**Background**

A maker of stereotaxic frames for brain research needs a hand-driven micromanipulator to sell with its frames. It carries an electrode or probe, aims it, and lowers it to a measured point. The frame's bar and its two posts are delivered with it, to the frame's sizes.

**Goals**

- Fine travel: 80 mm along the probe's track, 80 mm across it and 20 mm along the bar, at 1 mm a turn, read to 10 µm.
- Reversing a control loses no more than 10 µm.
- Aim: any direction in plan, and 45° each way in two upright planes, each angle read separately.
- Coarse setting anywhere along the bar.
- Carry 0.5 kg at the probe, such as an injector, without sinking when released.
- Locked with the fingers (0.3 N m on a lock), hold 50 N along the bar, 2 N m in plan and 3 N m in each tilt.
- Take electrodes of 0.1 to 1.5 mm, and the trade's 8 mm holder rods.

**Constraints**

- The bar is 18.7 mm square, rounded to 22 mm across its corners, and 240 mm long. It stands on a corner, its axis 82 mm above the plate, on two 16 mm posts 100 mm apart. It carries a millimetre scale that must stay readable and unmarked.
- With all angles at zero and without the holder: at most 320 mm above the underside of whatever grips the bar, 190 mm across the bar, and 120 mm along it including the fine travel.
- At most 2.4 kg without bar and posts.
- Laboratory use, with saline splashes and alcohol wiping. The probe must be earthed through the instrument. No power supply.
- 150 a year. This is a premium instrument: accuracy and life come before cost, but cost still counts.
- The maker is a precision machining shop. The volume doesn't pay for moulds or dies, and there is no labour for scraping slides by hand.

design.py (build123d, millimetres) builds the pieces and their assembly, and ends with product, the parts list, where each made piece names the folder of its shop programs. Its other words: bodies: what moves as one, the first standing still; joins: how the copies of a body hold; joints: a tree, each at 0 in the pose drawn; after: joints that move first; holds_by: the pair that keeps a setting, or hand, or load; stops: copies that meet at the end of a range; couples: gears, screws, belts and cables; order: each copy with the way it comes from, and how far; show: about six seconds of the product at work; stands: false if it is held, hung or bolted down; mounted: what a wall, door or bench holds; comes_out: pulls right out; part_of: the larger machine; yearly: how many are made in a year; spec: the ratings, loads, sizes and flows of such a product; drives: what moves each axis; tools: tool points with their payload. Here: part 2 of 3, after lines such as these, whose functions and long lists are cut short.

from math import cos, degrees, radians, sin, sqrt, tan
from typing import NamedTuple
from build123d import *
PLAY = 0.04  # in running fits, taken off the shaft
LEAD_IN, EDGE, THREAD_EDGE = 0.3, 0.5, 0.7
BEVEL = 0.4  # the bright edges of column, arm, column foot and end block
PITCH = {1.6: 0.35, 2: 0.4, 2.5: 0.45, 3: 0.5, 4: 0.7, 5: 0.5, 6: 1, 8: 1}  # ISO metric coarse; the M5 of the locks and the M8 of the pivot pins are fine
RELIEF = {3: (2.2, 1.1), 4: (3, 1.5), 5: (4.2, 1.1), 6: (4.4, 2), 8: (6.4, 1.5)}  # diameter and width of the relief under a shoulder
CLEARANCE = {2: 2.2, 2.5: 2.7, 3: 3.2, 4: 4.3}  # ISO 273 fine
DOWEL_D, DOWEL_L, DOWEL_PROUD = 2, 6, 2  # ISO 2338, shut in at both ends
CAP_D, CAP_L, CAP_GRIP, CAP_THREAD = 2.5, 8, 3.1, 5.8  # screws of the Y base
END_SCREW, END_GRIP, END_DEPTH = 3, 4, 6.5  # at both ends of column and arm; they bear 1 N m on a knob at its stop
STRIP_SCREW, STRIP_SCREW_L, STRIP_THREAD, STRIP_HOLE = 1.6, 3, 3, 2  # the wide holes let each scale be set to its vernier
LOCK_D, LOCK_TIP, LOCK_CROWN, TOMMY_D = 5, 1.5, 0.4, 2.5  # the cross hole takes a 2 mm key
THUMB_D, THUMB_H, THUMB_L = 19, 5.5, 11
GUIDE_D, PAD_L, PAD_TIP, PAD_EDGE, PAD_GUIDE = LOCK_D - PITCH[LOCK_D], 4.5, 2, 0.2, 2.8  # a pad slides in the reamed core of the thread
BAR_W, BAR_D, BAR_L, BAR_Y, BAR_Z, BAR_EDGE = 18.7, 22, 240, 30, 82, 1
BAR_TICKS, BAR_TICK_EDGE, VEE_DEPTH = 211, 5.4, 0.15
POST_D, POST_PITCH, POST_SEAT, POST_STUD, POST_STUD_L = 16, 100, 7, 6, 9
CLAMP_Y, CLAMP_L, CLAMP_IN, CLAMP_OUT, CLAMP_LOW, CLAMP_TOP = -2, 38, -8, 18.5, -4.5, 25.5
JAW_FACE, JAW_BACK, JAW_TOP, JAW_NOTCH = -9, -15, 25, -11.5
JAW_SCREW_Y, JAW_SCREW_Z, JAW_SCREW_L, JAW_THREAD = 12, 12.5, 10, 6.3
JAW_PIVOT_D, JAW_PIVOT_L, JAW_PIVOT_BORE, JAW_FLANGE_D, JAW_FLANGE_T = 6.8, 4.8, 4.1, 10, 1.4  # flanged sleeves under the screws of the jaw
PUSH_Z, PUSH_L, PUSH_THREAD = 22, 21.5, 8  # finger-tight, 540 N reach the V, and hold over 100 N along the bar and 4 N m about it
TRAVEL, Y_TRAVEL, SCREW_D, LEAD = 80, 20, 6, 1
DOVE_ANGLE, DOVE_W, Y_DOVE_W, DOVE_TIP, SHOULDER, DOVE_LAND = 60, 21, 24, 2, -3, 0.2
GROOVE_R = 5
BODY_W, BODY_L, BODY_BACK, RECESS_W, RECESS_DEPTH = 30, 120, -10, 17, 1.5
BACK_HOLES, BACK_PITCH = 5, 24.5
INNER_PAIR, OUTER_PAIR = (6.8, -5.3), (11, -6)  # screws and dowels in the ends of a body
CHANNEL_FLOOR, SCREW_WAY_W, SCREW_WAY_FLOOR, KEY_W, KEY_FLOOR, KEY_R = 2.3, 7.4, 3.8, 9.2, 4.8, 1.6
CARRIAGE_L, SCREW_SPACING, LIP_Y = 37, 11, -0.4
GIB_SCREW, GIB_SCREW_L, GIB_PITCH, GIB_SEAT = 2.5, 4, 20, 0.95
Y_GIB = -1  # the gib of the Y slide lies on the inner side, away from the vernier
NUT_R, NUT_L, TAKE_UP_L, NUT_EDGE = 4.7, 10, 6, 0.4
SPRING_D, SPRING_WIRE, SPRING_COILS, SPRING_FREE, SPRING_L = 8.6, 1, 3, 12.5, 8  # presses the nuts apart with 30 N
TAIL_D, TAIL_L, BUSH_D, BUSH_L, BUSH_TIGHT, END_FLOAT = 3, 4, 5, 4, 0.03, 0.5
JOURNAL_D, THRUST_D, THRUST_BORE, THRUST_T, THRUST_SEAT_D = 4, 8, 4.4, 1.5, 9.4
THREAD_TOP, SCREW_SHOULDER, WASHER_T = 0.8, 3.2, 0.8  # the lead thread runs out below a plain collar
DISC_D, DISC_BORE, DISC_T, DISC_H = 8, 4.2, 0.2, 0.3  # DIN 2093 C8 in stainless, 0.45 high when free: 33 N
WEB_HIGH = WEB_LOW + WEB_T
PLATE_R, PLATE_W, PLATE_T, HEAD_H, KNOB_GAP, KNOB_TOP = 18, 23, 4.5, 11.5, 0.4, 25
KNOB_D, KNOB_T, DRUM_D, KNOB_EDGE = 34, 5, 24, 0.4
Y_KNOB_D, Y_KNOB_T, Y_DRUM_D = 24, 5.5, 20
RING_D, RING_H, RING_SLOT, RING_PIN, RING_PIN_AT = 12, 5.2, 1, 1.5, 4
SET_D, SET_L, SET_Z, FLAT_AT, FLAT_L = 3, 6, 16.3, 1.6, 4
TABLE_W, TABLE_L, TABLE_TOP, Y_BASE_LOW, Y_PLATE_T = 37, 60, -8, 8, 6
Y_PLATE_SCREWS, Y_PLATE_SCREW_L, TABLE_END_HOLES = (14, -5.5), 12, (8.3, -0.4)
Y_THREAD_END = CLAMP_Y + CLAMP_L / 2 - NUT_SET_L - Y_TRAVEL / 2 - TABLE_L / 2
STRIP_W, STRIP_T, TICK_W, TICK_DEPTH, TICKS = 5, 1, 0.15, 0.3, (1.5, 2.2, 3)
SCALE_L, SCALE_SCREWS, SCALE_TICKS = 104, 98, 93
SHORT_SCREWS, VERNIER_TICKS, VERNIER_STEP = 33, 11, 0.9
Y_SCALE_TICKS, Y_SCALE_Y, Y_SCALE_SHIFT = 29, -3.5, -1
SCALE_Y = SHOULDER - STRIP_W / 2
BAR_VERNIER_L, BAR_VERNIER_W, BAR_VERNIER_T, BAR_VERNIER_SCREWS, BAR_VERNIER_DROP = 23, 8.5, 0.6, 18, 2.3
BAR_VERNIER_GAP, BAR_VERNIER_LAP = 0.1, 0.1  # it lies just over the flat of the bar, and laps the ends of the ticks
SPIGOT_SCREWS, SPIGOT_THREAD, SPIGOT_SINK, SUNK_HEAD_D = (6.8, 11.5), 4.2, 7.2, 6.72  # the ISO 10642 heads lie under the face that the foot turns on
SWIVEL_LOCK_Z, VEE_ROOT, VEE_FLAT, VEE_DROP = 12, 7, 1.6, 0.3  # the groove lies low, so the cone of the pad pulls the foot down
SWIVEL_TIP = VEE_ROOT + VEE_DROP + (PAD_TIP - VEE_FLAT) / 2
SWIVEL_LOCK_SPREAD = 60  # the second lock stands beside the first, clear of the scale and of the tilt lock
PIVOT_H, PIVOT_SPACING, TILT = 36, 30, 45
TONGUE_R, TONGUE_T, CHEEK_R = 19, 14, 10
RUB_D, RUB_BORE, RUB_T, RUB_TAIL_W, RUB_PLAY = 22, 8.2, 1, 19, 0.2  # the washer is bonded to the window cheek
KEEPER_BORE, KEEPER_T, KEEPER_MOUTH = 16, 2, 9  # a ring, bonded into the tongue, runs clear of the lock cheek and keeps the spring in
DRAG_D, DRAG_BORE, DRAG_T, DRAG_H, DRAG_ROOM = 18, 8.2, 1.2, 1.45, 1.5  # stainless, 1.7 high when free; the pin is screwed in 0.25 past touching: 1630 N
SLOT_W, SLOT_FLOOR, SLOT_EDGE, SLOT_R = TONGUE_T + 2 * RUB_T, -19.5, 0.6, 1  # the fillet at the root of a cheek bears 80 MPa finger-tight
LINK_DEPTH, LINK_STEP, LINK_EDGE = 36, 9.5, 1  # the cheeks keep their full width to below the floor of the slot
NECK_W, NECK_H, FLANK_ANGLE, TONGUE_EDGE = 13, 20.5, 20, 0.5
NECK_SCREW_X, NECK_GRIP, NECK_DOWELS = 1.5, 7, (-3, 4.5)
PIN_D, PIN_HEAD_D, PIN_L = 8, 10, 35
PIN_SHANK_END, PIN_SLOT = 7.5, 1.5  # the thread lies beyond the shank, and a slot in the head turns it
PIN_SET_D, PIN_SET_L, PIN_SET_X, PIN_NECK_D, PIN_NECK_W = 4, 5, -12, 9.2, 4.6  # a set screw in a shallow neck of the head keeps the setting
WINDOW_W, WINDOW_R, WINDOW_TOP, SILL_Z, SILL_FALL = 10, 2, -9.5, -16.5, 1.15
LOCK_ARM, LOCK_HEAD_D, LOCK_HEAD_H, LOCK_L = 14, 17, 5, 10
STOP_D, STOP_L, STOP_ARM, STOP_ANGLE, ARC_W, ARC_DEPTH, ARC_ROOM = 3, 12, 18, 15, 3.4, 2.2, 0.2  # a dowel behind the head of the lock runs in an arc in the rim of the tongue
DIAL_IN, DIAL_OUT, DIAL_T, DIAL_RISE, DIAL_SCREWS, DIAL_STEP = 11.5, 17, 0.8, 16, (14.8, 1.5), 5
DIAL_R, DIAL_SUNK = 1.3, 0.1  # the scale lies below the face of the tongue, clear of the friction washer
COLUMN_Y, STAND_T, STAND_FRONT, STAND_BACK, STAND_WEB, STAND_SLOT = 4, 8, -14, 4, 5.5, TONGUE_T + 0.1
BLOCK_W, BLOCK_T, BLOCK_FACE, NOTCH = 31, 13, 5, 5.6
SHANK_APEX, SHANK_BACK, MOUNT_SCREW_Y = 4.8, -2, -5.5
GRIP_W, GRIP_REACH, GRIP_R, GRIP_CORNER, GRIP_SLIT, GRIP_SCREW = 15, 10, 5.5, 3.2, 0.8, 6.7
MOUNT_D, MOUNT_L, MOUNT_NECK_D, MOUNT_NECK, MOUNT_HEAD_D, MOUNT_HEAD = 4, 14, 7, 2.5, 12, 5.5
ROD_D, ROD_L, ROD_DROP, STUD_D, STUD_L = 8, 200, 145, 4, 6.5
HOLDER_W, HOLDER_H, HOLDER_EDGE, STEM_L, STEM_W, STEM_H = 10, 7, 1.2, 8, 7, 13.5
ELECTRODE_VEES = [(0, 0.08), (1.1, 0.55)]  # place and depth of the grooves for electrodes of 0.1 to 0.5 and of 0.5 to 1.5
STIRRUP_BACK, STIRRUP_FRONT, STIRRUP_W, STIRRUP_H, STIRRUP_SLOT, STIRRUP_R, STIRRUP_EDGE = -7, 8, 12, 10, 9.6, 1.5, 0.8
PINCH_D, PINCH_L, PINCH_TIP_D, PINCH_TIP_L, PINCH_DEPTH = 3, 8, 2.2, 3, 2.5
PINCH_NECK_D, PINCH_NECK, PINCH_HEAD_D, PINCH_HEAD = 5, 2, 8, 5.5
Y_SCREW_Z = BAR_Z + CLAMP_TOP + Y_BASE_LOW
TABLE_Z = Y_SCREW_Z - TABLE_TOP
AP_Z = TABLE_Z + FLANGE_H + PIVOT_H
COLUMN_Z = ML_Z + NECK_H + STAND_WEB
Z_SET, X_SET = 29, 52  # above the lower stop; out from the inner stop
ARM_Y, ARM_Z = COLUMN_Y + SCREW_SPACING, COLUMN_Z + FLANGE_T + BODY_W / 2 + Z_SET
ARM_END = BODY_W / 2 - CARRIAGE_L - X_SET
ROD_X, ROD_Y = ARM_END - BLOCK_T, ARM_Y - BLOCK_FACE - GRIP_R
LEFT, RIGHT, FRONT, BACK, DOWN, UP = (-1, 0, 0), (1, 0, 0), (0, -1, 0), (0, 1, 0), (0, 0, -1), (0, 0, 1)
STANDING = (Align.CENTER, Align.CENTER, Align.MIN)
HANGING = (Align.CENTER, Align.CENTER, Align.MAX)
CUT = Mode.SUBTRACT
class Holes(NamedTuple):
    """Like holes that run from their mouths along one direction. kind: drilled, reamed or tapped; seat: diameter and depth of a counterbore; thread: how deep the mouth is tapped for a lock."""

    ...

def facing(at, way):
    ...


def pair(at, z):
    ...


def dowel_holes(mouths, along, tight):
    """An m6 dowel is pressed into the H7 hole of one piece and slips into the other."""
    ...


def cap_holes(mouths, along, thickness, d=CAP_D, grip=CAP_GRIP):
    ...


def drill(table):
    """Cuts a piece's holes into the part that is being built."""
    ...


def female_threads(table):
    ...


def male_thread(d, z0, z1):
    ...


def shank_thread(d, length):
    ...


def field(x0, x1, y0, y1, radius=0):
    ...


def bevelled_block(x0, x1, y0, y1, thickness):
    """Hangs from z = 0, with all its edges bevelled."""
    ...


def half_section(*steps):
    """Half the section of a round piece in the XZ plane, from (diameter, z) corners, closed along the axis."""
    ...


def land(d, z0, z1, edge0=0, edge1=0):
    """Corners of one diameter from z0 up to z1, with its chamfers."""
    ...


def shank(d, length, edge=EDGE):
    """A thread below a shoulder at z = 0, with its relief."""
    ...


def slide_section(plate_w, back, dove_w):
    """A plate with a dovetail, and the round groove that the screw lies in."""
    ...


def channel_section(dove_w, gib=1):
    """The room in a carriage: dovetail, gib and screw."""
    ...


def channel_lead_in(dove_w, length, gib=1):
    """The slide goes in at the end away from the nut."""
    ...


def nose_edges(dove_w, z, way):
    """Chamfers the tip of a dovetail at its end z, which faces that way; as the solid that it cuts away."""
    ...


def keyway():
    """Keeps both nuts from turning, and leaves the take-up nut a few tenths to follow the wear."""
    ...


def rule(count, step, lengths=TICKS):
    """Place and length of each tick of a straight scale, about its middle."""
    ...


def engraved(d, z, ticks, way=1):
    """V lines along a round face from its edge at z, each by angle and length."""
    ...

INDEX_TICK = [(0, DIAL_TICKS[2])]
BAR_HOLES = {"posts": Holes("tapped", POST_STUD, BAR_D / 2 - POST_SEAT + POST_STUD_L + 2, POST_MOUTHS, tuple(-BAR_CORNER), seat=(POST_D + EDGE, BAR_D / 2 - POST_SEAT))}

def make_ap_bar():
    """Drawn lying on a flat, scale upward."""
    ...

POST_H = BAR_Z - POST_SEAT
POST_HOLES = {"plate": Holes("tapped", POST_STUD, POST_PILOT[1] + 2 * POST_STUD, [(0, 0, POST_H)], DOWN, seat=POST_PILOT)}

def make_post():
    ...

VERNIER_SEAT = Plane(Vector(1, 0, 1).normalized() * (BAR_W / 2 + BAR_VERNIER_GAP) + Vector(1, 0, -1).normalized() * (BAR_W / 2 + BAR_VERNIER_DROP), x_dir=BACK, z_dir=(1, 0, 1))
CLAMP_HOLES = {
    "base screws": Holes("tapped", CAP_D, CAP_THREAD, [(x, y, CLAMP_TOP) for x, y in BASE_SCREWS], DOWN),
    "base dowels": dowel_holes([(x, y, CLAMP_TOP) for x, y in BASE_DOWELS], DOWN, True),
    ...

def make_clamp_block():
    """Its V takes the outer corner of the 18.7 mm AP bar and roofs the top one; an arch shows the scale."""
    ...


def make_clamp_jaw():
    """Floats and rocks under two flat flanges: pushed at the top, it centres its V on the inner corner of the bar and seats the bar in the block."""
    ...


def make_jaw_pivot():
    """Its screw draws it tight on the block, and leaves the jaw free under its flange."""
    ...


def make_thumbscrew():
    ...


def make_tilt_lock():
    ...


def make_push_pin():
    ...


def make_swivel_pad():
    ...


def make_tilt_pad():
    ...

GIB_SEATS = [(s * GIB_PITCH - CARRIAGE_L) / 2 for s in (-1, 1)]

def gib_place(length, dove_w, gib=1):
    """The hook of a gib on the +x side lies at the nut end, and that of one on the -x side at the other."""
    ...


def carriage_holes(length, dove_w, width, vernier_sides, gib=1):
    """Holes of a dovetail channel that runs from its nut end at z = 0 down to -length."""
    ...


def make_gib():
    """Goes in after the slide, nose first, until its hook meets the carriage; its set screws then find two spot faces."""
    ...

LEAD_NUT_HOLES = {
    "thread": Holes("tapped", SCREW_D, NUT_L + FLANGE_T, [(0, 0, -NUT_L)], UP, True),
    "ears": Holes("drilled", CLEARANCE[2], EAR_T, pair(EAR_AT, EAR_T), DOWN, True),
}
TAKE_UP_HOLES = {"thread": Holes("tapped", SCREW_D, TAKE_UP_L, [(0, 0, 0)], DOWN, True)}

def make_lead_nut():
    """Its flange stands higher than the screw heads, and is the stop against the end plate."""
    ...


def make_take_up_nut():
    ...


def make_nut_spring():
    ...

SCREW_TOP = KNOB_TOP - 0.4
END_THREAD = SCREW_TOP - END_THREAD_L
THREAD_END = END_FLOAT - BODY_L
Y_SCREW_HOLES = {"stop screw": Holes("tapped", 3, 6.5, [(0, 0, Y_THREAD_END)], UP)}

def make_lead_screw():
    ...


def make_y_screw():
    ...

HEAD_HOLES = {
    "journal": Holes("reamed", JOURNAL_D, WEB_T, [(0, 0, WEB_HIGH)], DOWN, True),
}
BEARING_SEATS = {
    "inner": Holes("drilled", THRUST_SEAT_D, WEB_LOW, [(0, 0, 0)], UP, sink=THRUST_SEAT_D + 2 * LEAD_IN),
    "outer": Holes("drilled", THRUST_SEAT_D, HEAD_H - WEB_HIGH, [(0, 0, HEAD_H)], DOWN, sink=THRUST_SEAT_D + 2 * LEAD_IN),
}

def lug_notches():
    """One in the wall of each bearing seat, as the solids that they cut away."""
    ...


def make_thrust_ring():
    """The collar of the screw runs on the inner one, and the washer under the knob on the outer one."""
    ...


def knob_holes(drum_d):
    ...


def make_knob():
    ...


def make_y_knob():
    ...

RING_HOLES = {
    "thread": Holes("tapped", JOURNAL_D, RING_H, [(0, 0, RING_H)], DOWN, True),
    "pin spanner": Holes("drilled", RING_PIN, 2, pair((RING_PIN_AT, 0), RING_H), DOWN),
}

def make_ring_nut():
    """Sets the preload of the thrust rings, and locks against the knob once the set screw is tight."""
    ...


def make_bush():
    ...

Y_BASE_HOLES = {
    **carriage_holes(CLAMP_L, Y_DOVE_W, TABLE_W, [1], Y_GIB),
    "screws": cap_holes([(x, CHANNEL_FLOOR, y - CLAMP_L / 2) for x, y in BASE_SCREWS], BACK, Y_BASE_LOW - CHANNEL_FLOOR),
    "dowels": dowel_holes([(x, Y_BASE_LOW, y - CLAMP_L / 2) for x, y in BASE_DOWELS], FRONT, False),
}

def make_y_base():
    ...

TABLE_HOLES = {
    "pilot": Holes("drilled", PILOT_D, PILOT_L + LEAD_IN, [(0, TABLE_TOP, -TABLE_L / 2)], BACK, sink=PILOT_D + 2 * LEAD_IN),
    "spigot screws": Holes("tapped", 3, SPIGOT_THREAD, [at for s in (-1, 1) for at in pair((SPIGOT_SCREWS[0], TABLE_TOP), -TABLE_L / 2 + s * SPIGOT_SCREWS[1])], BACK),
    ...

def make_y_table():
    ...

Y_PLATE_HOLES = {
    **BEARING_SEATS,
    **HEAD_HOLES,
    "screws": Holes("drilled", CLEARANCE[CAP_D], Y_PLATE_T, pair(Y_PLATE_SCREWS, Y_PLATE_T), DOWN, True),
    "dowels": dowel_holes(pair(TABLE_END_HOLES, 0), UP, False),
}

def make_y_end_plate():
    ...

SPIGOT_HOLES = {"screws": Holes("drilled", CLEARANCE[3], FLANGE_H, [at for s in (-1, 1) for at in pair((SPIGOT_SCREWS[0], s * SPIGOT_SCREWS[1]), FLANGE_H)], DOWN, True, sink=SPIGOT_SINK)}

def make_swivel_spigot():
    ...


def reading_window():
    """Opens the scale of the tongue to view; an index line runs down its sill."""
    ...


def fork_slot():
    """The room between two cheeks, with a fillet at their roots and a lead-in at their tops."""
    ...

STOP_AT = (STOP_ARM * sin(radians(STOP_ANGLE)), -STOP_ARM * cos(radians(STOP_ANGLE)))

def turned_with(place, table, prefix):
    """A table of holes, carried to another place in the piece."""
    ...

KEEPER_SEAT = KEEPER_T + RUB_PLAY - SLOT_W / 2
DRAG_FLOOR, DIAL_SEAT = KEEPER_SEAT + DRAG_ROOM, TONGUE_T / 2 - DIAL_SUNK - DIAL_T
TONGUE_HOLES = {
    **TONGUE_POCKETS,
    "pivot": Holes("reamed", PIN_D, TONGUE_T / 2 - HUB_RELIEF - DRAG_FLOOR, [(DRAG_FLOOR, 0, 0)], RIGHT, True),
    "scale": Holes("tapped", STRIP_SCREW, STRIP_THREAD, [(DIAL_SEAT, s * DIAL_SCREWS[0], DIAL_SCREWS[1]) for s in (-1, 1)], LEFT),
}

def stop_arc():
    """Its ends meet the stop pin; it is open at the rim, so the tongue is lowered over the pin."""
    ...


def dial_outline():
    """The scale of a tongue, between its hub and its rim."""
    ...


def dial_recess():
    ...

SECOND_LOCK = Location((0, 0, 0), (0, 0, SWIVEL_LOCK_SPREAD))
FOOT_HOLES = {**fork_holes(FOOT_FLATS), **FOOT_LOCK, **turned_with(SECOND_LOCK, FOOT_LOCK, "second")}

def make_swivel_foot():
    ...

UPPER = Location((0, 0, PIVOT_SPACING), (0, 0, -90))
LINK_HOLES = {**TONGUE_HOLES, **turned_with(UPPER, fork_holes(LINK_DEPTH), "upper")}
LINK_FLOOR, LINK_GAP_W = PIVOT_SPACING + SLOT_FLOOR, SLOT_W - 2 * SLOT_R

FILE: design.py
def make_middle_link():
    """A tongue below, and a fork across it above; the seat of the spring keeper opens into the slot of the fork."""
    with BuildPart() as link:
        with BuildSketch(Plane.XZ):
            with Locations((0, PIVOT_SPACING)):
                Circle(CHEEK_R)
            add(field(-CHEEK_R, CHEEK_R, LINK_STEP, PIVOT_SPACING))
        extrude(amount=LINK_DEPTH / 2, both=True)
        chamfer([e for f in link.faces().filter_by(Axis.Y) for e in f.edges() if e.center().Z > LINK_STEP + 1], LINK_EDGE)
        Box(3 * CHEEK_R, LINK_GAP_W, PIVOT_SPACING, align=STANDING, mode=CUT)
        with BuildSketch(Plane.YZ):
            Circle(TONGUE_R)
            add(field(-LINK_DEPTH / 2, LINK_DEPTH / 2, 0, LINK_FLOOR))
        extrude(amount=TONGUE_T / 2, both=True)
        add([UPPER * fork_slot(), UPPER * reading_window()], mode=CUT)
        extrude(Plane.YZ.offset(KEEPER_SEAT) * field(-KEEPER_MOUTH / 2, KEEPER_MOUTH / 2, 0, LINK_FLOOR), KEEPER_T, dir=LEFT, mode=CUT)
        extrude(dial_recess(), DIAL_T + DIAL_SUNK, dir=RIGHT, mode=CUT)
        extrude(stop_arc(), ARC_DEPTH, dir=RIGHT, mode=CUT)
        drill(LINK_HOLES)
    return link.part


NECK_HOLES = {
    **TONGUE_HOLES,
    "screw": cap_holes([(NECK_SCREW_X, 0, -TONGUE_R)], UP, TONGUE_R + NECK_H, 4, NECK_GRIP),
    "dowels": dowel_holes([(NECK_DOWELS[0], s * NECK_DOWELS[1], NECK_H) for s in (-1, 1)], DOWN, True),
}


def make_tongue():
    """The screw that holds it under the column goes in across the pivot bore."""
    y, z = TONGUE_R * cos(radians(FLANK_ANGLE)), TONGUE_R * sin(radians(FLANK_ANGLE))
    with BuildPart() as tongue:
        with BuildSketch(Plane.YZ):
            with BuildLine():
                ThreePointArc((-y, z), (0, -TONGUE_R), (y, z))
                Polyline((y, z), (NECK_W / 2, NECK_H), (-NECK_W / 2, NECK_H), (-y, z))
            make_face()
        extrude(amount=TONGUE_T / 2, both=True)
        chamfer([e for f in tongue.faces().filter_by(Axis.X) for e in f.edges()], TONGUE_EDGE)
        extrude(dial_recess(), DIAL_T + DIAL_SUNK, dir=RIGHT, mode=CUT)
        extrude(stop_arc(), ARC_DEPTH, dir=RIGHT, mode=CUT)
        drill(NECK_HOLES)
    return tongue.part


PIN_SHOULDER, PIN_THREAD = DRAG_FLOOR - DRAG_H, PIN_SHANK_END + RELIEF[PIN_D][1]
PIN_NECK = (PIN_SET_X - PIN_NECK_W / 2, PIN_SET_X + PIN_NECK_W / 2)
PIN_OUTLINE = [
    *land(PIN_HEAD_D - PLAY, -PIN_L / 2, PIN_NECK[0], EDGE),
    *land(PIN_NECK_D, *PIN_NECK),
    *land(PIN_HEAD_D - PLAY, PIN_NECK[1], PIN_SHOULDER, 0, PAD_EDGE),
    *land(PIN_D - PLAY, PIN_SHOULDER, PIN_SHANK_END),
    *land(RELIEF[PIN_D][0], PIN_SHANK_END, PIN_THREAD),
    *land(PIN_D, PIN_THREAD, PIN_L / 2, 0, THREAD_EDGE),
]


def make_pivot_pin():
    """Its head slides in the lock cheek; its thread, M8 x 1, sets the drag."""
    with BuildPart() as pin:
        revolve(half_section(*PIN_OUTLINE), Axis.Z)
        with Locations((0, 0, -PIN_L / 2)):
            Box(PIN_SLOT, PIN_HEAD_D + 1, PIN_SLOT, align=STANDING, mode=CUT)
    return pin.part


RUB_FOOT = SLOT_FLOOR + SLOT_R
RUB_WINDOW = (-WINDOW_W / 2 - RUB_PLAY, WINDOW_W / 2 + RUB_PLAY, SILL_Z - RUB_PLAY, WINDOW_TOP + RUB_PLAY)


def make_friction_washer():
    """One flat sheet backs both the hub and the rim of the tongue; its tail frames the window, and its foot clocks it at the root of the cheek."""
    with BuildPart() as washer:
        with BuildSketch():
            Circle(RUB_D / 2)
            add(field(-RUB_TAIL_W / 2, RUB_TAIL_W / 2, RUB_FOOT, 0))
            add(field(*RUB_WINDOW, WINDOW_R), mode=CUT)
            Circle(RUB_BORE / 2, mode=CUT)
        extrude(amount=RUB_T)
    return washer.part


def make_spring_keeper():
    return make_ring(KEEPER_BORE, RUB_D, KEEPER_T)


# ======== Column and arm

RECESS_FLOOR = BODY_BACK + RECESS_DEPTH
BODY_HOLES = {
    "accessories": Holes("tapped", 3, -GROOVE_R - RECESS_FLOOR + 0.5, [(0, RECESS_FLOOR, -BODY_L / 2 + (k - BACK_HOLES // 2) * BACK_PITCH) for k in range(BACK_HOLES)], BACK, True, sink=3.4),
    "head screws": Holes("tapped", END_SCREW, END_DEPTH, pair(INNER_PAIR, 0), DOWN),
    "head dowels": dowel_holes(pair(OUTER_PAIR, 0), DOWN, True),
    "tail screws": Holes("tapped", END_SCREW, END_DEPTH, pair(OUTER_PAIR, -BODY_L), UP),
    "tail dowels": dowel_holes(pair(INNER_PAIR, -BODY_L), UP, True),
    **{f"scale {k + 1}": Holes("tapped", STRIP_SCREW, STRIP_THREAD, [(side * BODY_W / 2, SCALE_Y, (s * SCALE_SCREWS - BODY_L) / 2) for s in (-1, 1)], (-side, 0, 0)) for k, side in enumerate((-1, 1))},
}


def make_slide_body():
    """Column and arm alike."""
    with BuildPart() as body:
        with BuildSketch() as section:
            add(slide_section(BODY_W, BODY_BACK, DOVE_W))
            add(field(-RECESS_W / 2, RECESS_W / 2, BODY_BACK, RECESS_FLOOR), mode=CUT)
            chamfer(section.vertices().group_by(Axis.Y)[0], BEVEL)
        extrude(amount=-BODY_L)
        add([nose_edges(DOVE_W, 0, 1), nose_edges(DOVE_W, -BODY_L, -1)], mode=CUT)
        drill(BODY_HOLES)
    return body.part


HEAD_PLATE_HOLES = {**BEARING_SEATS, **HEAD_HOLES, "screws": cap_holes(pair(INNER_PAIR, HEAD_H), DOWN, HEAD_H, END_SCREW, END_GRIP), "dowels": dowel_holes(pair(OUTER_PAIR, 0), UP, False)}


def make_head_plate():
    """The index collar hides its screws."""
    with BuildPart() as plate:
        Cylinder(PLATE_R, PLATE_T, align=STANDING)
        Cylinder(DRUM_D / 2, HEAD_H, align=STANDING)
        Box(3 * PLATE_R, PLATE_W, 3 * HEAD_H, mode=Mode.INTERSECT)
        drill(HEAD_PLATE_HOLES)
        add(lug_notches(), mode=CUT)
        add(engraved(DRUM_D, HEAD_H, INDEX_TICK, -1), mode=CUT)
    return plate.part


TAIL_HOLES = {"bush": Holes("reamed", BUSH_D, BUSH_L, [(0, 0, 0)], DOWN), "dowels": dowel_holes(pair(INNER_PAIR, 0), DOWN, False)}
STAND_HOLES = {
    **TAIL_HOLES,
    "bush": Holes("reamed", BUSH_D, STAND_WEB, [(0, 0, 0)], DOWN, True),
    "screws": cap_holes(pair(OUTER_PAIR, -STAND_WEB), UP, STAND_WEB, END_SCREW, STAND_WEB - END_SCREW),
    "tongue screw": Holes("tapped", 4, STAND_WEB, [(0, -NECK_SCREW_X - COLUMN_Y, -STAND_WEB)], UP, True),
    "tongue dowels": dowel_holes(pair((NECK_DOWELS[1], -NECK_DOWELS[0] - COLUMN_Y), -STAND_WEB), UP, False),
}


def make_column_foot():
    """Straddles the neck of the tongue."""
    with BuildPart() as foot:
        add(bevelled_block(-BODY_W / 2, BODY_W / 2, STAND_FRONT, STAND_BACK, STAND_T))
        with Locations((0, -COLUMN_Y, -STAND_WEB)):
            Box(BODY_W, STAND_SLOT, STAND_T, align=HANGING, mode=CUT)
        drill(STAND_HOLES)
    return foot.part


Z_CHANNEL = Plane((0, -SCREW_SPACING / 2, -BODY_W / 2), x_dir=LEFT, z_dir=DOWN)
X_CHANNEL = Plane((BODY_W / 2, SCREW_SPACING / 2, 0), x_dir=UP, z_dir=RIGHT)
HALF_HOLES = carriage_holes(CARRIAGE_L, DOVE_W, BODY_W, [0, 1])
CARRIAGE_HOLES = {**turned_with(Z_CHANNEL.location, HALF_HOLES, "Z"), **turned_with(X_CHANNEL.location, HALF_HOLES, "X")}


def make_cross_carriage():
    """Two dovetail channels back to back, square to each other."""
    with BuildPart() as carriage:
        for plane in (Z_CHANNEL, X_CHANNEL):
            with BuildSketch(plane):
                add(field(-BODY_W / 2, BODY_W / 2, SHOULDER + PLAY, SCREW_SPACING / 2))
                add(channel_section(DOVE_W), mode=CUT)
            extrude(amount=-CARRIAGE_L)
            add(plane * channel_lead_in(DOVE_W, CARRIAGE_L), mode=CUT)
            extrude(plane * keyway(), KEY_FLOOR, dir=plane.y_dir, mode=CUT)
        drill(CARRIAGE_HOLES)
    return carriage.part


BLOCK_HOLES = {**TAIL_HOLES, "screws": cap_holes(pair(OUTER_PAIR, -BLOCK_T), UP, BLOCK_T, END_SCREW, END_GRIP), "attachment": Holes("tapped", MOUNT_D, BLOCK_T - NOTCH + MOUNT_D / 2, [(0, MOUNT_SCREW_Y, 0)], DOWN, True)}


def make_end_block():
    """Closes the arm; the attachment lies in its V notch."""
    with BuildPart() as block:
        add(bevelled_block(-BLOCK_W / 2, BLOCK_W / 2, BODY_BACK, BLOCK_FACE, BLOCK_T))
        with BuildSketch(Plane.XZ):
            with Locations((0, -BLOCK_T)):
                RegularPolygon(NOTCH, 4)
        extrude(amount=BLOCK_W, both=True, mode=CUT)
        drill(BLOCK_HOLES)
    return block.part


# ======== Holder

SHANK_L = BLOCK_FACE - BODY_BACK
ATTACHMENT_HOLES = {
    "mount": Holes("drilled", CLEARANCE[MOUNT_D], SHANK_APEX - SHANK_BACK, [(0, MOUNT_SCREW_Y - BLOCK_FACE, SHANK_BACK)], UP, True),
    "rod": Holes("reamed", ROD_D + 0.03, GRIP_W, [(GRIP_W / 2, GRIP_R, 0)], LEFT, True),
    "clearance": Holes("drilled", CLEARANCE[3], GRIP_R, [(0, 2 * GRIP_R, GRIP_SCREW)], FRONT),
    "thread": Holes("tapped", 3, GRIP_R, [(0, GRIP_R, GRIP_SCREW)], FRONT, True),
}


def make_attachment():
    """A square shank, and a slit collar for the 8 mm holder rod."""
    with BuildPart() as attachment:
        with BuildSketch(Plane.XZ):
            RegularPolygon(NOTCH, 4)
            add(field(-NOTCH - 1, NOTCH + 1, SHANK_BACK, SHANK_APEX), mode=Mode.INTERSECT)
        extrude(amount=SHANK_L)
        with BuildSketch(Plane.YZ) as collar:
            add(field(0, 2 * GRIP_R, -GRIP_R, GRIP_REACH))
            chamfer(collar.vertices().group_by(Axis.Y)[0], GRIP_CORNER)
            add(field(GRIP_R - GRIP_SLIT / 2, GRIP_R + GRIP_SLIT / 2, 0, GRIP_REACH), mode=CUT)
        extrude(amount=GRIP_W / 2, both=True)
        drill(ATTACHMENT_HOLES)
    return attachment.part


MOUNT_OUTLINE = [*shank(MOUNT_D, MOUNT_L), *land(MOUNT_NECK_D, 0, MOUNT_NECK), *land(MOUNT_HEAD_D, MOUNT_NECK, MOUNT_NECK + MOUNT_HEAD, KNOB_EDGE, KNOB_EDGE)]


def make_attachment_screw():
    """The head is knurled."""
    with BuildPart() as screw:
        revolve(half_section(*MOUNT_OUTLINE), Axis.Z)
    return screw.part


ROD_OUTLINE = [*shank(STUD_D, STUD_L), *land(ROD_D, 0, ROD_L, 0, KNOB_EDGE)]


def make_holder_rod():
    with BuildPart() as rod:
        revolve(half_section(*ROD_OUTLINE), Axis.Z)
    return rod.part


STEM_FACE = -HOLDER_W / 2
PINCH_Z = -HOLDER_H - 0.2 - STIRRUP_H / 2
PINCH_TIP = STEM_FACE + STEM_L - PINCH_DEPTH
HOLDER_HOLES = {
    "rod": Holes("tapped", STUD_D, STUD_L + 1.1, [(0, 0, 0)], DOWN),
    "screw point": Holes("drilled", PINCH_TIP_D + 0.4, PINCH_DEPTH, [(STEM_FACE + STEM_L, 0, PINCH_Z)], LEFT),
}
STIRRUP_HOLES = {"screw": Holes("tapped", PINCH_D, STIRRUP_FRONT - STEM_FACE - STIRRUP_SLOT, [(STIRRUP_FRONT, 0, 0)], LEFT, True)}


def make_holder_head():
    """A fine and a coarse V groove take electrodes of 0.1 to 1.5 mm, parallel to the rod."""
    with BuildPart() as head:
        Box(HOLDER_W, HOLDER_W, HOLDER_H, align=HANGING)
        chamfer(head.edges().filter_by(Axis.Z), HOLDER_EDGE)
        with BuildSketch(Plane.XY.offset(-HOLDER_H)):
            add(field(STEM_FACE, STEM_FACE + STEM_L, -STEM_W / 2, STEM_W / 2, STIRRUP_R + 0.1))
        extrude(amount=-STEM_H)
        with BuildSketch():
            for y, depth in ELECTRODE_VEES:
                with Locations((STEM_FACE, y)):
                    RegularPolygon(depth, 4)
        extrude(amount=-HOLDER_H - STEM_H, mode=CUT)
        drill(HOLDER_HOLES)
    return head.part


def make_stirrup():
    """Its screw pushes on the head, and so draws the far wall against the electrode."""
    with BuildPart() as stirrup:
        with BuildSketch() as outline:
            add(field(STIRRUP_BACK, STIRRUP_FRONT, -STIRRUP_W / 2, STIRRUP_W / 2))
            chamfer(outline.vertices(), STIRRUP_EDGE)
            add(field(STEM_FACE, STEM_FACE + STIRRUP_SLOT, -STEM_W / 2 - PLAY, STEM_W / 2 + PLAY, STIRRUP_R), mode=CUT)
        extrude(amount=STIRRUP_H / 2, both=True)
        drill(STIRRUP_HOLES)
    return stirrup.part


PINCH_OUTLINE = [
    *land(PINCH_TIP_D, -PINCH_L, 0, 0.2)[:2],
    *shank(PINCH_D, PINCH_L - PINCH_TIP_L, (PINCH_D - PINCH_TIP_D) / 2),
    *land(PINCH_NECK_D, 0, PINCH_NECK),
    *land(PINCH_HEAD_D, PINCH_NECK, PINCH_NECK + PINCH_HEAD, KNOB_EDGE, KNOB_EDGE),
]


def make_stirrup_screw():
    """The head is knurled."""
    with BuildPart() as screw:
        revolve(half_section(*PINCH_OUTLINE), Axis.Z)
    return screw.part


# ======== Scales


class Strip(NamedTuple):
    """A scale along x, with its screws on y = 0 and its ticks along the edge at y = edge; keyholes: the pitch of two more holes."""

    length: float
    width: float
    edge: float
    screws: float
    ticks: list
    thickness: float = STRIP_T
    keyholes: float = 0

    @property
    def holes(self):
        return [(s * pitch / 2, 0) for pitch in (self.screws, self.keyholes) if pitch for s in (-1, 1)]


LONG_SCALE = Strip(SCALE_L, STRIP_W, STRIP_W / 2, SCALE_SCREWS, rule(SCALE_TICKS, 1))
Y_SCALE = Strip(CARRIAGE_L, STRIP_W, STRIP_W / 2, SHORT_SCREWS, [(x + Y_SCALE_SHIFT, length) for x, length in rule(Y_SCALE_TICKS, 1)])
VERNIER = Strip(CARRIAGE_L, STRIP_W, STRIP_W / 2, SHORT_SCREWS, rule(VERNIER_TICKS, VERNIER_STEP))
GIB_VERNIER = VERNIER._replace(keyholes=GIB_PITCH)  # a key reaches the gib screws through it
BAR_VERNIER = Strip(BAR_VERNIER_L, BAR_VERNIER_W, BAR_W / 2 + BAR_VERNIER_DROP - BAR_TICK_EDGE + BAR_VERNIER_LAP, BAR_VERNIER_SCREWS, VERNIER.ticks, BAR_VERNIER_T)


def scale_strip(strip):
    with BuildPart() as scale_:
        with BuildSketch():
            add(field(-strip.length / 2, strip.length / 2, strip.edge - strip.width, strip.edge))
            with Locations(*strip.holes):
                Circle(STRIP_HOLE / 2, mode=CUT)
        extrude(amount=strip.thickness)
        with BuildSketch(Plane.XY.offset(strip.thickness)):
            add([field(x - TICK_W / 2, x + TICK_W / 2, strip.edge - length, strip.edge) for x, length in strip.ticks])
        extrude(amount=-TICK_DEPTH, mode=CUT)
    return scale_.part


def make_long_scale():
    return scale_strip(LONG_SCALE)


def make_y_scale():
    return scale_strip(Y_SCALE)


def make_vernier():
    return scale_strip(VERNIER)


def make_gib_vernier():
    return scale_strip(GIB_VERNIER)


def make_bar_vernier():
    return scale_strip(BAR_VERNIER)


TILT_TICK_END = DIAL_OUT - 0.4
TILT_TICKS = [(270 + a, TICKS[2 if a % 15 == 0 else 1]) for a in range(-TILT, TILT + 1, DIAL_STEP)]


def make_tilt_scale():
    with BuildPart() as dial:
        with BuildSketch():
            add(dial_outline())
            with Locations(*pair(DIAL_SCREWS, 0)):
                Circle(STRIP_HOLE / 2, mode=CUT)
        extrude(amount=DIAL_T)
        with BuildSketch(Plane.XY.offset(DIAL_T)):
            add([field(TILT_TICK_END - length, TILT_TICK_END, -TICK_W / 2, TICK_W / 2).rotate(Axis.Z, a) for a, length in TILT_TICKS])
        extrude(amount=-TICK_DEPTH, mode=CUT)
    return dial.part


# ======== Standard parts


def make_ring(bore, d, height):
    with BuildPart() as ring:
        with BuildSketch():
            Circle(d / 2)
            Circle(bore / 2, mode=CUT)
        extrude(amount=height)
    return ring.part


def make_screw(d, length, head, key):
    """head: its corners above the shank; key: across the flats of its socket, or 0 for a cross recess."""
    top = head[-1][1]
    with BuildPart() as screw:
        revolve(half_section(*land(d, -length, head[0][1], 0.12 * d), *head), Axis.Z)
        with BuildSketch(Plane.XY.offset(top)):
            if key:
                RegularPolygon(key / 2, 6, major_radius=False)
            else:
                Rectangle(d, d / 4)
                Rectangle(d / 4, d)
        extrude(amount=-0.4 * d, mode=CUT)
    return screw.part


def make_cap_screw(d, length):
    head_d, key = {2.5: (4.5, 2), 3: (5.5, 2.5), 4: (7, 3)}[d]
    return make_screw(d, length, land(head_d, 0, d, 0, d / 10), key)


def make_pan_screw(d, length):
    height = 0.8 * d
    head_d = {1.6: 3.2, 2: 4, 3: 5.6}[d]
    return make_screw(d, length, [*land(head_d, 0, 0.45 * height), (0.62 * head_d, height)], 0)


def make_button_screw(d, length):
    head_d, height, key = {3: (5.7, 1.65, 2), 4: (7.6, 2.2, 2.5)}[d]
    return make_screw(d, length, [*land(head_d, 0, 0.15 * height), (0.88 * head_d, 0.45 * height), (0.52 * head_d, height)], key)


def make_countersunk_screw():
    return make_screw(3, 6, [(3.02, -1.85), (SUNK_HEAD_D, 0)], 2)


def make_set_screw(d, length):
    return make_screw(d, length, [(d - 0.2, 0)], d / 2)


def make_dowel(d, length):
    with BuildPart() as dowel:
        revolve(half_section(*land(d, 0, length, d / 10, d / 10)), Axis.Z)
    return dowel.part


def make_disc_spring(d, bore, t, height):
    """As fitted."""
    with BuildPart() as spring:
        with BuildSketch(Plane.XZ):
            Polygon((bore / 2, 0), (d / 2, height - t), (d / 2, height), (bore / 2, t), align=None)
        revolve(axis=Axis.Z)
    return spring.part


# ======== Where the pieces stand

ON_BAR = Pos(0, CLAMP_Y, BAR_Z)
Y_HEAD = Plane((0, TABLE_L / 2, Y_SCREW_Z), x_dir=RIGHT, z_dir=BACK).location
Z_HEAD = Pos(0, COLUMN_Y, COLUMN_Z + BODY_L)
X_HEAD = Plane((ARM_END + BODY_L, ARM_Y, ARM_Z), x_dir=UP, z_dir=RIGHT).location
HEADS = [Y_HEAD, Z_HEAD, X_HEAD]
Z_TAIL, X_TAIL = Z_HEAD * Pos(0, 0, -BODY_L), X_HEAD * Pos(0, 0, -BODY_L)
CROSSING = Pos(0, COLUMN_Y + SCREW_SPACING / 2, ARM_Z)
Y_NUT = Y_HEAD * Pos(0, 0, CLAMP_Y + (CLAMP_L - TABLE_L) / 2)
Z_NUT, X_NUT = CROSSING * Z_CHANNEL.location, CROSSING * X_CHANNEL.location
NUTS = [Y_NUT, Z_NUT, X_NUT]
GIBS = [Y_NUT * gib_place(CLAMP_L, Y_DOVE_W, Y_GIB), *[nut * gib_place(CARRIAGE_L, DOVE_W) for nut in (Z_NUT, X_NUT)]]
KNOBS = [head * Rot(0, 0, angle) for head, angle in zip(HEADS, (180, 90, 180))]
SWIVEL = Pos(0, 0, TABLE_Z)
AP_PIVOT = Pos(0, 0, AP_Z)
ML_PIVOT = AP_PIVOT * UPPER
PIVOTS = [AP_PIVOT, ML_PIVOT]
MOUNT = X_TAIL * Pos(0, BLOCK_FACE, -BLOCK_T)
COLLAR_LOCK = MOUNT * ATTACHMENT_HOLES["clearance"].places()[0]
HOLDER = Pos(ROD_X, ROD_Y, ARM_Z - ROD_DROP)
GROUND = X_HEAD * BODY_HOLES["accessories"].places()[0]
BAR_LOCK_AT = (JAW_FACE + PUSH_L + THUMB_L, CLAMP_Y, BAR_Z + PUSH_Z)
SWIVEL_LOCK_AT = (0, -SWIVEL_TIP - PAD_L - THUMB_L, TABLE_Z + SWIVEL_LOCK_Z)
SECOND_LOCK_AT = tuple((SECOND_LOCK * Pos(SWIVEL_LOCK_AT)).position)
SECOND_WAY = (sin(radians(SWIVEL_LOCK_SPREAD)), -cos(radians(SWIVEL_LOCK_SPREAD)), 0)
TILT_PAD = facing((-TONGUE_T / 2, 0, -LOCK_ARM), LEFT)
TILT_LOCK = TILT_PAD * Pos(0, 0, PAD_L + LOCK_L)
PIN_SET_AT = (PIN_SET_X, PIN_NECK_D / 2 + PIN_SET_L, 0)


def at_holes(place, holes, sunk=0):
    return [place * spot for spot in holes.places(sunk)]


def pressed_dowels(place, holes):
    return at_holes(place, holes, DOWEL_L - DOWEL_PROUD)


def strip_place(place, holes, ticks_toward):
    """A scale on its two holes, with its ticked edge toward +y or -y of the slide."""
    out = -Vector(holes.along)
    return place * Plane((Vector(holes.mouths[0]) + Vector(holes.mouths[1])) / 2, x_dir=Vector(0, ticks_toward, 0).cross(out), z_dir=out).location


SCALE_SEATS = [(head, BODY_HOLES[side]) for head in (Z_HEAD, X_HEAD) for side in ("scale 1", "scale 2")]
VERNIER_SEATS = [(Y_NUT, Y_BASE_HOLES["vernier 2"]), *[(nut, HALF_HOLES[side]) for side in ("vernier 1", "vernier 2") for nut in (Z_NUT, X_NUT)]]

if __name__ == "__main__":
    post, thumbscrew, tilt_lock, gib, bush = make_post(), make_thumbscrew(), make_tilt_lock(), make_gib(), make_bush()
    lead_nut, take_up_nut, nut_spring, lead_screw = make_lead_nut(), make_take_up_nut(), make_nut_spring(), make_lead_screw()
    slide_body, head_plate, knob, ring_nut = make_slide_body(), make_head_plate(), make_knob(), make_ring_nut()
    pivot_pin, friction_washer, tilt_scale, long_scale, vernier = make_pivot_pin(), make_friction_washer(), make_tilt_scale(), make_long_scale(), make_vernier()
    thrust_ring, spring_keeper = make_thrust_ring(), make_spring_keeper()
    thrust_washer, disc_spring, small_washer = make_ring(4.3, 9, WASHER_T), make_disc_spring(DISC_D, DISC_BORE, DISC_T, DISC_H), make_ring(3.2, 7, 0.5)

    dowel, base_screw, plate_screw = make_dowel(DOWEL_D, DOWEL_L), make_cap_screw(CAP_D, CAP_L), make_cap_screw(CAP_D, Y_PLATE_SCREW_L)
    scale_screw, nut_screw, jaw_screw, spigot_screw = make_pan_screw(STRIP_SCREW, STRIP_SCREW_L), make_pan_screw(2, 5), make_button_screw(4, JAW_SCREW_L), make_countersunk_screw()
    gib_screw, set_screw, end_screw = make_set_screw(GIB_SCREW, GIB_SCREW_L), make_set_screw(SET_D, SET_L), make_cap_screw(END_SCREW, CAP_L)
    jaw_pivot, tilt_pad, gib_vernier, stop_pin = make_jaw_pivot(), make_tilt_pad(), make_gib_vernier(), make_dowel(STOP_D, STOP_L)
    swivel_pad = make_swivel_pad()
    drag_spring, pin_screw = make_disc_spring(DRAG_D, DRAG_BORE, DRAG_T, DRAG_H), make_set_screw(PIN_SET_D, PIN_SET_L)

    assembly = Compound(children=[
        Pos(0, BAR_Y, BAR_Z) * Rot(0, 45, 0) * make_ap_bar(),  # AP bar-1
        *[facing((0, BAR_Y + s * POST_PITCH / 2, POST_H), DOWN) * post for s in (-1, 1)],  # Post
        ON_BAR * make_clamp_block(),  # Clamp block-1
        ON_BAR * make_clamp_jaw(),  # Clamp jaw-1
        *[spot * jaw_pivot for spot in at_holes(ON_BAR, CLAMP_HOLES["jaw screws"])],  # Jaw pivot
        *[spot * jaw_screw for spot in at_holes(ON_BAR, CLAMP_HOLES["jaw screws"], -JAW_PIVOT_L)],  # Jaw screw
        ON_BAR * facing((JAW_FACE, 0, PUSH_Z), RIGHT) * make_push_pin(),  # Push pin-1
        facing(BAR_LOCK_AT, RIGHT) * Rot(0, 0, 90) * thumbscrew,  # Thumbscrew-1
        facing(SWIVEL_LOCK_AT, FRONT) * Rot(0, 0, 70) * thumbscrew,  # Thumbscrew-2
        SECOND_LOCK * facing(SWIVEL_LOCK_AT, FRONT) * Rot(0, 0, 70) * thumbscrew,  # Thumbscrew-3
        *[turn * SWIVEL * facing((0, -SWIVEL_TIP, SWIVEL_LOCK_Z), FRONT) * swivel_pad for turn in (Location(), SECOND_LOCK)],  # Swivel pad
        ON_BAR * VERNIER_SEAT.location * make_bar_vernier(),  # Bar vernier-1
        Y_NUT * make_y_base(),  # Y base-1
        Y_HEAD * make_y_table(),  # Y table-1
        Y_HEAD * make_y_end_plate(),  # Y end plate-1
        *[spot * plate_screw for spot in at_holes(Y_HEAD, Y_PLATE_HOLES["screws"])],  # Plate screw
        KNOBS[0] * make_y_screw(),  # Y screw-1
        KNOBS[0] * Pos(0, 0, HEAD_H + KNOB_GAP) * make_y_knob(),  # Y knob-1
        Y_HEAD * Pos(0, 0, Y_THREAD_END - 0.5) * small_washer,  # Stop washer-1
        Y_HEAD * facing((0, 0, Y_THREAD_END - 0.5), DOWN) * make_cap_screw(3, 6),  # Stop screw-1
        strip_place(Y_HEAD, TABLE_HOLES["scale"], 1) * make_y_scale(),  # Y scale-1
        SWIVEL * make_swivel_spigot(),  # Swivel spigot-1
        *[spot * spigot_screw for spot in at_holes(SWIVEL, SPIGOT_HOLES["screws"], (SPIGOT_SINK - SUNK_HEAD_D) / 2)],  # Spigot screw
        AP_PIVOT * make_swivel_foot(),  # Swivel foot-1
        AP_PIVOT * make_middle_link(),  # Middle link-1
        ML_PIVOT * make_tongue(),  # Tongue-1
        *[pivot * Rot(0, 90, 0) * pivot_pin for pivot in PIVOTS],  # Pivot pin
        *[pivot * facing(PIN_SET_AT, BACK) * pin_screw for pivot in PIVOTS],  # Pin set screw
        *[pivot * Plane.YZ.offset(TONGUE_T / 2).location * friction_washer for pivot in PIVOTS],  # Friction washer
        *[pivot * facing((KEEPER_SEAT, 0, 0), LEFT) * spring_keeper for pivot in PIVOTS],  # Spring keeper
        *[pivot * facing((PIN_SHOULDER, 0, 0), RIGHT) * drag_spring for pivot in PIVOTS],  # Tilt spring
        *[pivot * facing((ARC_DEPTH - ARC_ROOM - TONGUE_T / 2, *STOP_AT), LEFT) * stop_pin for pivot in PIVOTS],  # Stop pin
        *[pivot * TILT_PAD * tilt_pad for pivot in PIVOTS],  # Tilt pad
        *[pivot * Plane.YZ.offset(DIAL_SEAT).location * tilt_scale for pivot in PIVOTS],  # Tilt scale
        *[pivot * TILT_LOCK * Rot(0, 0, angle) * tilt_lock for pivot, angle in zip(PIVOTS, (90, 40))],  # Tilt lock
        at_holes(ML_PIVOT, NECK_HOLES["screw"], NECK_HOLES["screw"].seat[1])[0] * make_cap_screw(4, 12),  # Tongue screw-1
        Z_TAIL * make_column_foot(),  # Column foot-1
        *[head * slide_body for head in HEADS[1:]],  # Slide body
        *[head * head_plate for head in HEADS[1:]],  # Head plate
        *[turn * lead_screw for turn in KNOBS[1:]],  # Lead screw
        *[turn * Pos(0, 0, HEAD_H + KNOB_GAP) * knob for turn in KNOBS[1:]],  # Knob
        *[tail * bush for tail in (Z_TAIL, X_TAIL)],  # Bush
        CROSSING * make_cross_carriage(),  # Cross carriage-1
        X_TAIL * make_end_block(),  # End block-1
        *[nut * lead_nut for nut in NUTS],  # Lead nut
        *[spot * nut_screw for nut in NUTS for spot in at_holes(nut, LEAD_NUT_HOLES["ears"])],  # Nut screw
        *[nut * Pos(0, 0, -NUT_L - SPRING_L) * nut_spring for nut in NUTS],  # Nut spring
        *[nut * Pos(0, 0, -NUT_L - SPRING_L) * take_up_nut for nut in NUTS],  # Take-up nut
        *[place * gib for place in GIBS],  # Gib
        *[place * facing((GIB_SEAT + GIB_SCREW_L, LIP_Y, z), RIGHT) * gib_screw for place in GIBS for z in GIB_SEATS],  # Gib screw
        *[head * Pos(0, 0, z) * thrust_ring for head in HEADS for z in (SCREW_SHOULDER, WEB_HIGH)],  # Thrust ring
        *[head * Pos(0, 0, SCREW_SHOULDER + THRUST_T) * disc_spring for head in HEADS],  # Disc spring
        *[head * Pos(0, 0, WEB_HIGH + THRUST_T) * thrust_washer for head in HEADS],  # Thrust washer
        *[turn * Pos(0, 0, KNOB_TOP - RING_H) * ring_nut for turn in KNOBS],  # Ring nut
        *[turn * facing((FLAT_AT + SET_L, 0, SET_Z), RIGHT) * set_screw for turn in KNOBS],  # Knob set screw
        *[spot * base_screw for spot in at_holes(Y_NUT, Y_BASE_HOLES["screws"], Y_BASE_HOLES["screws"].seat[1])],  # Base screw
        *[spot * end_screw for head in HEADS[1:] for spot in at_holes(head, HEAD_PLATE_HOLES["screws"], HEAD_H - END_GRIP)],  # Head screw
        *[spot * end_screw for tail, holes in ((Z_TAIL, STAND_HOLES["screws"]), (X_TAIL, BLOCK_HOLES["screws"])) for spot in at_holes(tail, holes, holes.seat[1])],  # Tail screw
        *[spot * dowel for spot in pressed_dowels(ON_BAR, CLAMP_HOLES["base dowels"]) + pressed_dowels(Y_HEAD, TABLE_HOLES["plate dowels"]) + pressed_dowels(ML_PIVOT, NECK_HOLES["dowels"])],  # Dowel
        *[spot * dowel for head in HEADS[1:] for end in ("head dowels", "tail dowels") for spot in pressed_dowels(head, BODY_HOLES[end])],  # Dowel
        *[strip_place(head, holes, 1) * long_scale for head, holes in SCALE_SEATS],  # Long scale
        *[strip_place(nut, holes, -1) * vernier for nut, holes in VERNIER_SEATS[:3]],  # Vernier
        *[strip_place(nut, holes, -1) * gib_vernier for nut, holes in VERNIER_SEATS[3:]],  # Gib vernier
        *[spot * scale_screw for place, holes in [*SCALE_SEATS, (Y_HEAD, TABLE_HOLES["scale"])] for spot in at_holes(place, holes, -STRIP_T)],  # Scale screw
        *[spot * scale_screw for place, holes in VERNIER_SEATS for spot in at_holes(place, holes, -STRIP_T)],  # Vernier screw
        *[spot * scale_screw for spot in at_holes(ON_BAR, CLAMP_HOLES["vernier"], -BAR_VERNIER_T)],  # Vernier screw
        *[spot * scale_screw for pivot in PIVOTS for spot in at_holes(pivot, TONGUE_HOLES["scale"], -DIAL_T)],  # Tilt scale screw
        GROUND * small_washer,  # Ground washer-1
        GROUND * Pos(0, 0, 0.5) * make_ring(3.2, 7, 0.5),  # Ground spring washer-1
        GROUND * Pos(0, 0, 1) * make_pan_screw(3, 4),  # Ground screw-1
        MOUNT * make_attachment(),  # Attachment-1
        at_holes(MOUNT, ATTACHMENT_HOLES["mount"])[0] * make_attachment_screw(),  # Attachment screw-1
        COLLAR_LOCK * make_button_screw(3, 10),  # Collar screw-1
        HOLDER * make_holder_rod(),  # Holder rod-1
        HOLDER * make_holder_head(),  # Holder head-1
        HOLDER * Pos(0, 0, PINCH_Z) * make_stirrup(),  # Stirrup-1
        HOLDER * facing((PINCH_TIP + PINCH_L, 0, PINCH_Z), RIGHT) * make_stirrup_screw(),  # Stirrup screw-1
    ])


# ======== The product


def copies(name, *numbers):
    return [f"{name}-{k}" for k in numbers]


def two(name, k):
    """The k-th pair of copies."""
    return copies(name, 2 * k - 1, 2 * k)


def made(name, material, finish, holes=None, *males):
    threads = female_threads(holes or {}) + list(males)
    return {name: {"folder": name.lower().replace(" ", "_").replace("-", "_"), "material": material, "finish": finish, **({"threads": threads} if threads else {})}}


def bought(standard, *names, finish="stainless steel"):
    return {name: {"bought": standard, "finish": finish} for name in names}


def put(what, way=None, travel=20):
    return {"put": [what] if isinstance(what, str) else what, **({"from": way, "travel": travel} if way else {})}


def against(way):
    return tuple(-c for c in way)


def nut_set(k):
    return [f"Lead nut-{k}", *two("Nut screw", k), f"Nut spring-{k}", f"Take-up nut-{k}", f"Gib-{k}", *two("Gib screw", k)]


def fork_set(k):
    return [f"Pivot pin-{k}", f"Pin set screw-{k}", f"Friction washer-{k}", f"Stop pin-{k}", f"Tilt pad-{k}"]


def tongue_set(k):
    return [f"Tilt spring-{k}", f"Spring keeper-{k}", f"Tilt scale-{k}", *two("Tilt scale screw", k)]


def spindle(k, screw, knob_copy):
    return [screw, knob_copy, f"Ring nut-{k}", f"Knob set screw-{k}", f"Thrust washer-{k}"]


def thrust_set(k):
    return [*two("Thrust ring", k), f"Disc spring-{k}"]


def thread_nuts(k, screw, way, first="Lead nut", last="Take-up nut"):
    """The nuts are run on from the tail."""
    steps = [put(screw), put(f"{first}-{k}", way, 160), put(f"Nut spring-{k}", way, 160), put(f"{last}-{k}", way, 160)]
    return {"group": f"screw {k}", "steps": steps}


def close_head(k, plate, screws, knob_copy, way):
    inner, outer = two("Thrust ring", k)
    side = tuple(Plane(KNOBS[k - 1]).x_dir)
    return [
        put(inner, way, 40), put(f"Disc spring-{k}", way, 40), put(plate, way, 40), put(screws, way, 30),
        put(outer, way, 40), put(f"Thrust washer-{k}", way, 40), put(knob_copy, way, 30), put(f"Ring nut-{k}", way), put(f"Knob set screw-{k}", side),
    ]


def fit_strip(strip, screws, way):
    return [put(strip, way, 10), put(screws, way, 10)]


def dress_tongue(k, way):
    """The keeper is bonded in over the spring."""
    return [put(f"Tilt spring-{k}", against(way)), put(f"Spring keeper-{k}", against(way)), *fit_strip(f"Tilt scale-{k}", two("Tilt scale screw", k), way)]


def pin_knuckle(k, way, side):
    return [put(f"Pivot pin-{k}", way, 45), put(f"Pin set screw-{k}", side), put(f"Tilt pad-{k}", way), put(f"Tilt lock-{k}", way)]


def lock(name, on, at, axis, turns, d=LOCK_D):
    """Half a turn frees it; after so many turns it is off its thread."""
    return {"name": name, "type": "screw", "on": on, "moves": name, "at": at, "axis": against(axis), "pitch": PITCH[d], "range": [-360 * turns, 0], "comes_out": True}


def feed(name, on, moves, head, knob_on, axis, low, high, sense, k, screw):
    """A slide, the knob that drives it, and the lead screw between them."""
    turns = sorted(sense * 360 * end / LEAD for end in (low, high))
    slide = {"name": name, "type": "slide", "on": on, "moves": moves, "at": tuple(head.position), "axis": axis, "range": [low, high]}
    hinge = {"name": f"{name} knob", "type": "hinge", "on": knob_on, "moves": f"{name} knob", "at": tuple(head.position), "axis": axis, "range": turns}
    return slide, hinge, [{"follows": name, "drive": f"{name} knob", "ratio": sense * LEAD / 360, "between": [f"{nut}-{k}", screw]} for nut in ("Lead nut", "Take-up nut")]


BRASS, BRONZE, STAINLESS, SHEET = "brass C360", "phosphor bronze", "stainless steel 303", "stainless steel 304"
NICKEL, CHROME, BRIGHT = "nickel", "chrome", "stainless steel"
END_THREADS = male_thread(JOURNAL_D, END_THREAD, SCREW_TOP)
Y_SLIDE, Y_KNOB, Y_LEAD = feed("Y", "clamp", "table", Y_HEAD, "table", BACK, -Y_TRAVEL / 2, Y_TRAVEL / 2, 1, 1, "Y screw-1")
Z_SLIDE, Z_KNOB, Z_LEAD = feed("Z", "column", "carriage", Z_HEAD, "column", UP, -Z_SET, TRAVEL - Z_SET, -1, 2, "Lead screw-1")
X_SLIDE, X_KNOB, X_LEAD = feed("X", "carriage", "arm", X_HEAD, "arm", RIGHT, X_SET - TRAVEL, X_SET, 1, 3, "Lead screw-2")
TOOL_POINT = (ROD_X + STEM_FACE, ROD_Y, ARM_Z - ROD_DROP - HOLDER_H - STEM_H)
TURN = 360 / LEAD

product = {
    "name": "Stereotaxic micromanipulator",
    "yearly": 150,
    "part_of": "stereotaxic frame",
    "stands": False,
    "mounted": copies("Post", 1, 2),
    "pieces": {
        **made("AP bar", STAINLESS, BRIGHT, BAR_HOLES),
        **made("Post", STAINLESS, BRIGHT, POST_HOLES, shank_thread(POST_STUD, POST_STUD_L)),
        **made("Clamp block", BRASS, NICKEL, CLAMP_HOLES),
        **made("Clamp jaw", BRASS, NICKEL),
        **made("Jaw pivot", STAINLESS, BRIGHT),
        **made("Push pin", BRONZE, "bronze"),
        **made("Thumbscrew", BRASS, CHROME, None, shank_thread(LOCK_D, THUMB_L - LOCK_CROWN)),
        **made("Swivel pad", BRONZE, "bronze"),
        **made("Y base", BRASS, NICKEL, Y_BASE_HOLES),
        **made("Y table", BRASS, NICKEL, TABLE_HOLES),
        **made("Y end plate", BRASS, NICKEL),
        **made("Y screw", STAINLESS, BRIGHT, Y_SCREW_HOLES, male_thread(SCREW_D, Y_THREAD_END, THREAD_TOP), END_THREADS),
        **made("Y knob", BRASS, NICKEL, knob_holes(Y_DRUM_D)),
        **made("Swivel spigot", STAINLESS, BRIGHT),
        **made("Swivel foot", BRASS, NICKEL, FOOT_HOLES),
        **made("Middle link", BRASS, NICKEL, LINK_HOLES),
        **made("Tongue", BRASS, NICKEL, NECK_HOLES),
        **made("Pivot pin", STAINLESS, BRIGHT, None, male_thread(PIN_D, PIN_THREAD, PIN_L / 2)),
        **made("Friction washer", BRONZE, "bronze"),
        **made("Spring keeper", BRONZE, "bronze"),
        **made("Tilt lock", BRASS, CHROME, None, shank_thread(LOCK_D, LOCK_L - LOCK_CROWN)),
        **made("Tilt pad", BRONZE, "bronze"),
        **made("Column foot", BRASS, CHROME, STAND_HOLES),
        **made("Slide body", BRASS, NICKEL, BODY_HOLES),
        **made("Head plate", BRASS, NICKEL),
        **made("Lead screw", STAINLESS, BRIGHT, None, male_thread(SCREW_D, THREAD_END, THREAD_TOP), END_THREADS),
        **made("Knob", BRASS, NICKEL, knob_holes(DRUM_D)),
        **made("Ring nut", STAINLESS, BRIGHT, RING_HOLES),
        **made("Bush", BRONZE, "bronze"),
        **made("Cross carriage", BRASS, NICKEL, CARRIAGE_HOLES),
        **made("Gib", BRONZE, "bronze"),
        **made("Lead nut", BRONZE, NICKEL, LEAD_NUT_HOLES),
        **made("Take-up nut", BRONZE, "bronze", TAKE_UP_HOLES),
        **made("Nut spring", SHEET, BRIGHT),
        **made("End block", BRASS, NICKEL, BLOCK_HOLES),
        **made("Attachment", BRASS, NICKEL, ATTACHMENT_HOLES),
        **made("Attachment screw", BRASS, CHROME, None, shank_thread(MOUNT_D, MOUNT_L)),
        **made("Holder rod", STAINLESS, BRIGHT, None, shank_thread(STUD_D, STUD_L)),
        **made("Holder head", BRASS, NICKEL, HOLDER_HOLES),
        **made("Stirrup", BRASS, CHROME, STIRRUP_HOLES),
        **made("Stirrup screw", BRASS, CHROME, None, shank_thread(PINCH_D, PINCH_L - PINCH_TIP_L)),
        **made("Long scale", SHEET, BRIGHT),
        **made("Y scale", SHEET, BRIGHT),
        **made("Vernier", SHEET, BRIGHT),
        **made("Gib vernier", SHEET, BRIGHT),
        **made("Bar vernier", SHEET, BRIGHT),
        **made("Tilt scale", SHEET, BRIGHT),
        **made("Thrust ring", BRONZE, "bronze"),
        **bought("ISO4762 M2.5x8", "Base screw"),
        **bought("ISO4762 M3x8", "Head screw", "Tail screw"),
        **bought("ISO4762 M2.5x12", "Plate screw"),
        **bought("ISO4762 M3x6", "Stop screw"),
        **bought("ISO4762 M4x12", "Tongue screw"),
        **bought("ISO7380 M4x10", "Jaw screw"),
        **bought("ISO7380 M3x10", "Collar screw"),
        **bought("ISO10642 M3x6", "Spigot screw"),
        **bought("ISO7045 M1.6x3", "Scale screw", "Vernier screw", "Tilt scale screw"),
        **bought("ISO7045 M2x5", "Nut screw"),
        **bought("ISO7045 M3x4", "Ground screw"),
        **bought("ISO4026 M2.5x4", "Gib screw"),
        **bought("ISO4026 M3x6", "Knob set screw"),
        **bought("ISO4026 M4x5", "Pin set screw"),
        **bought("ISO2338 2x6", "Dowel"),
        **bought("ISO2338 3x12", "Stop pin"),
        **bought("ISO7089 M4", "Thrust washer"),
        **bought("ISO7089 M3", "Stop washer", "Ground washer"),
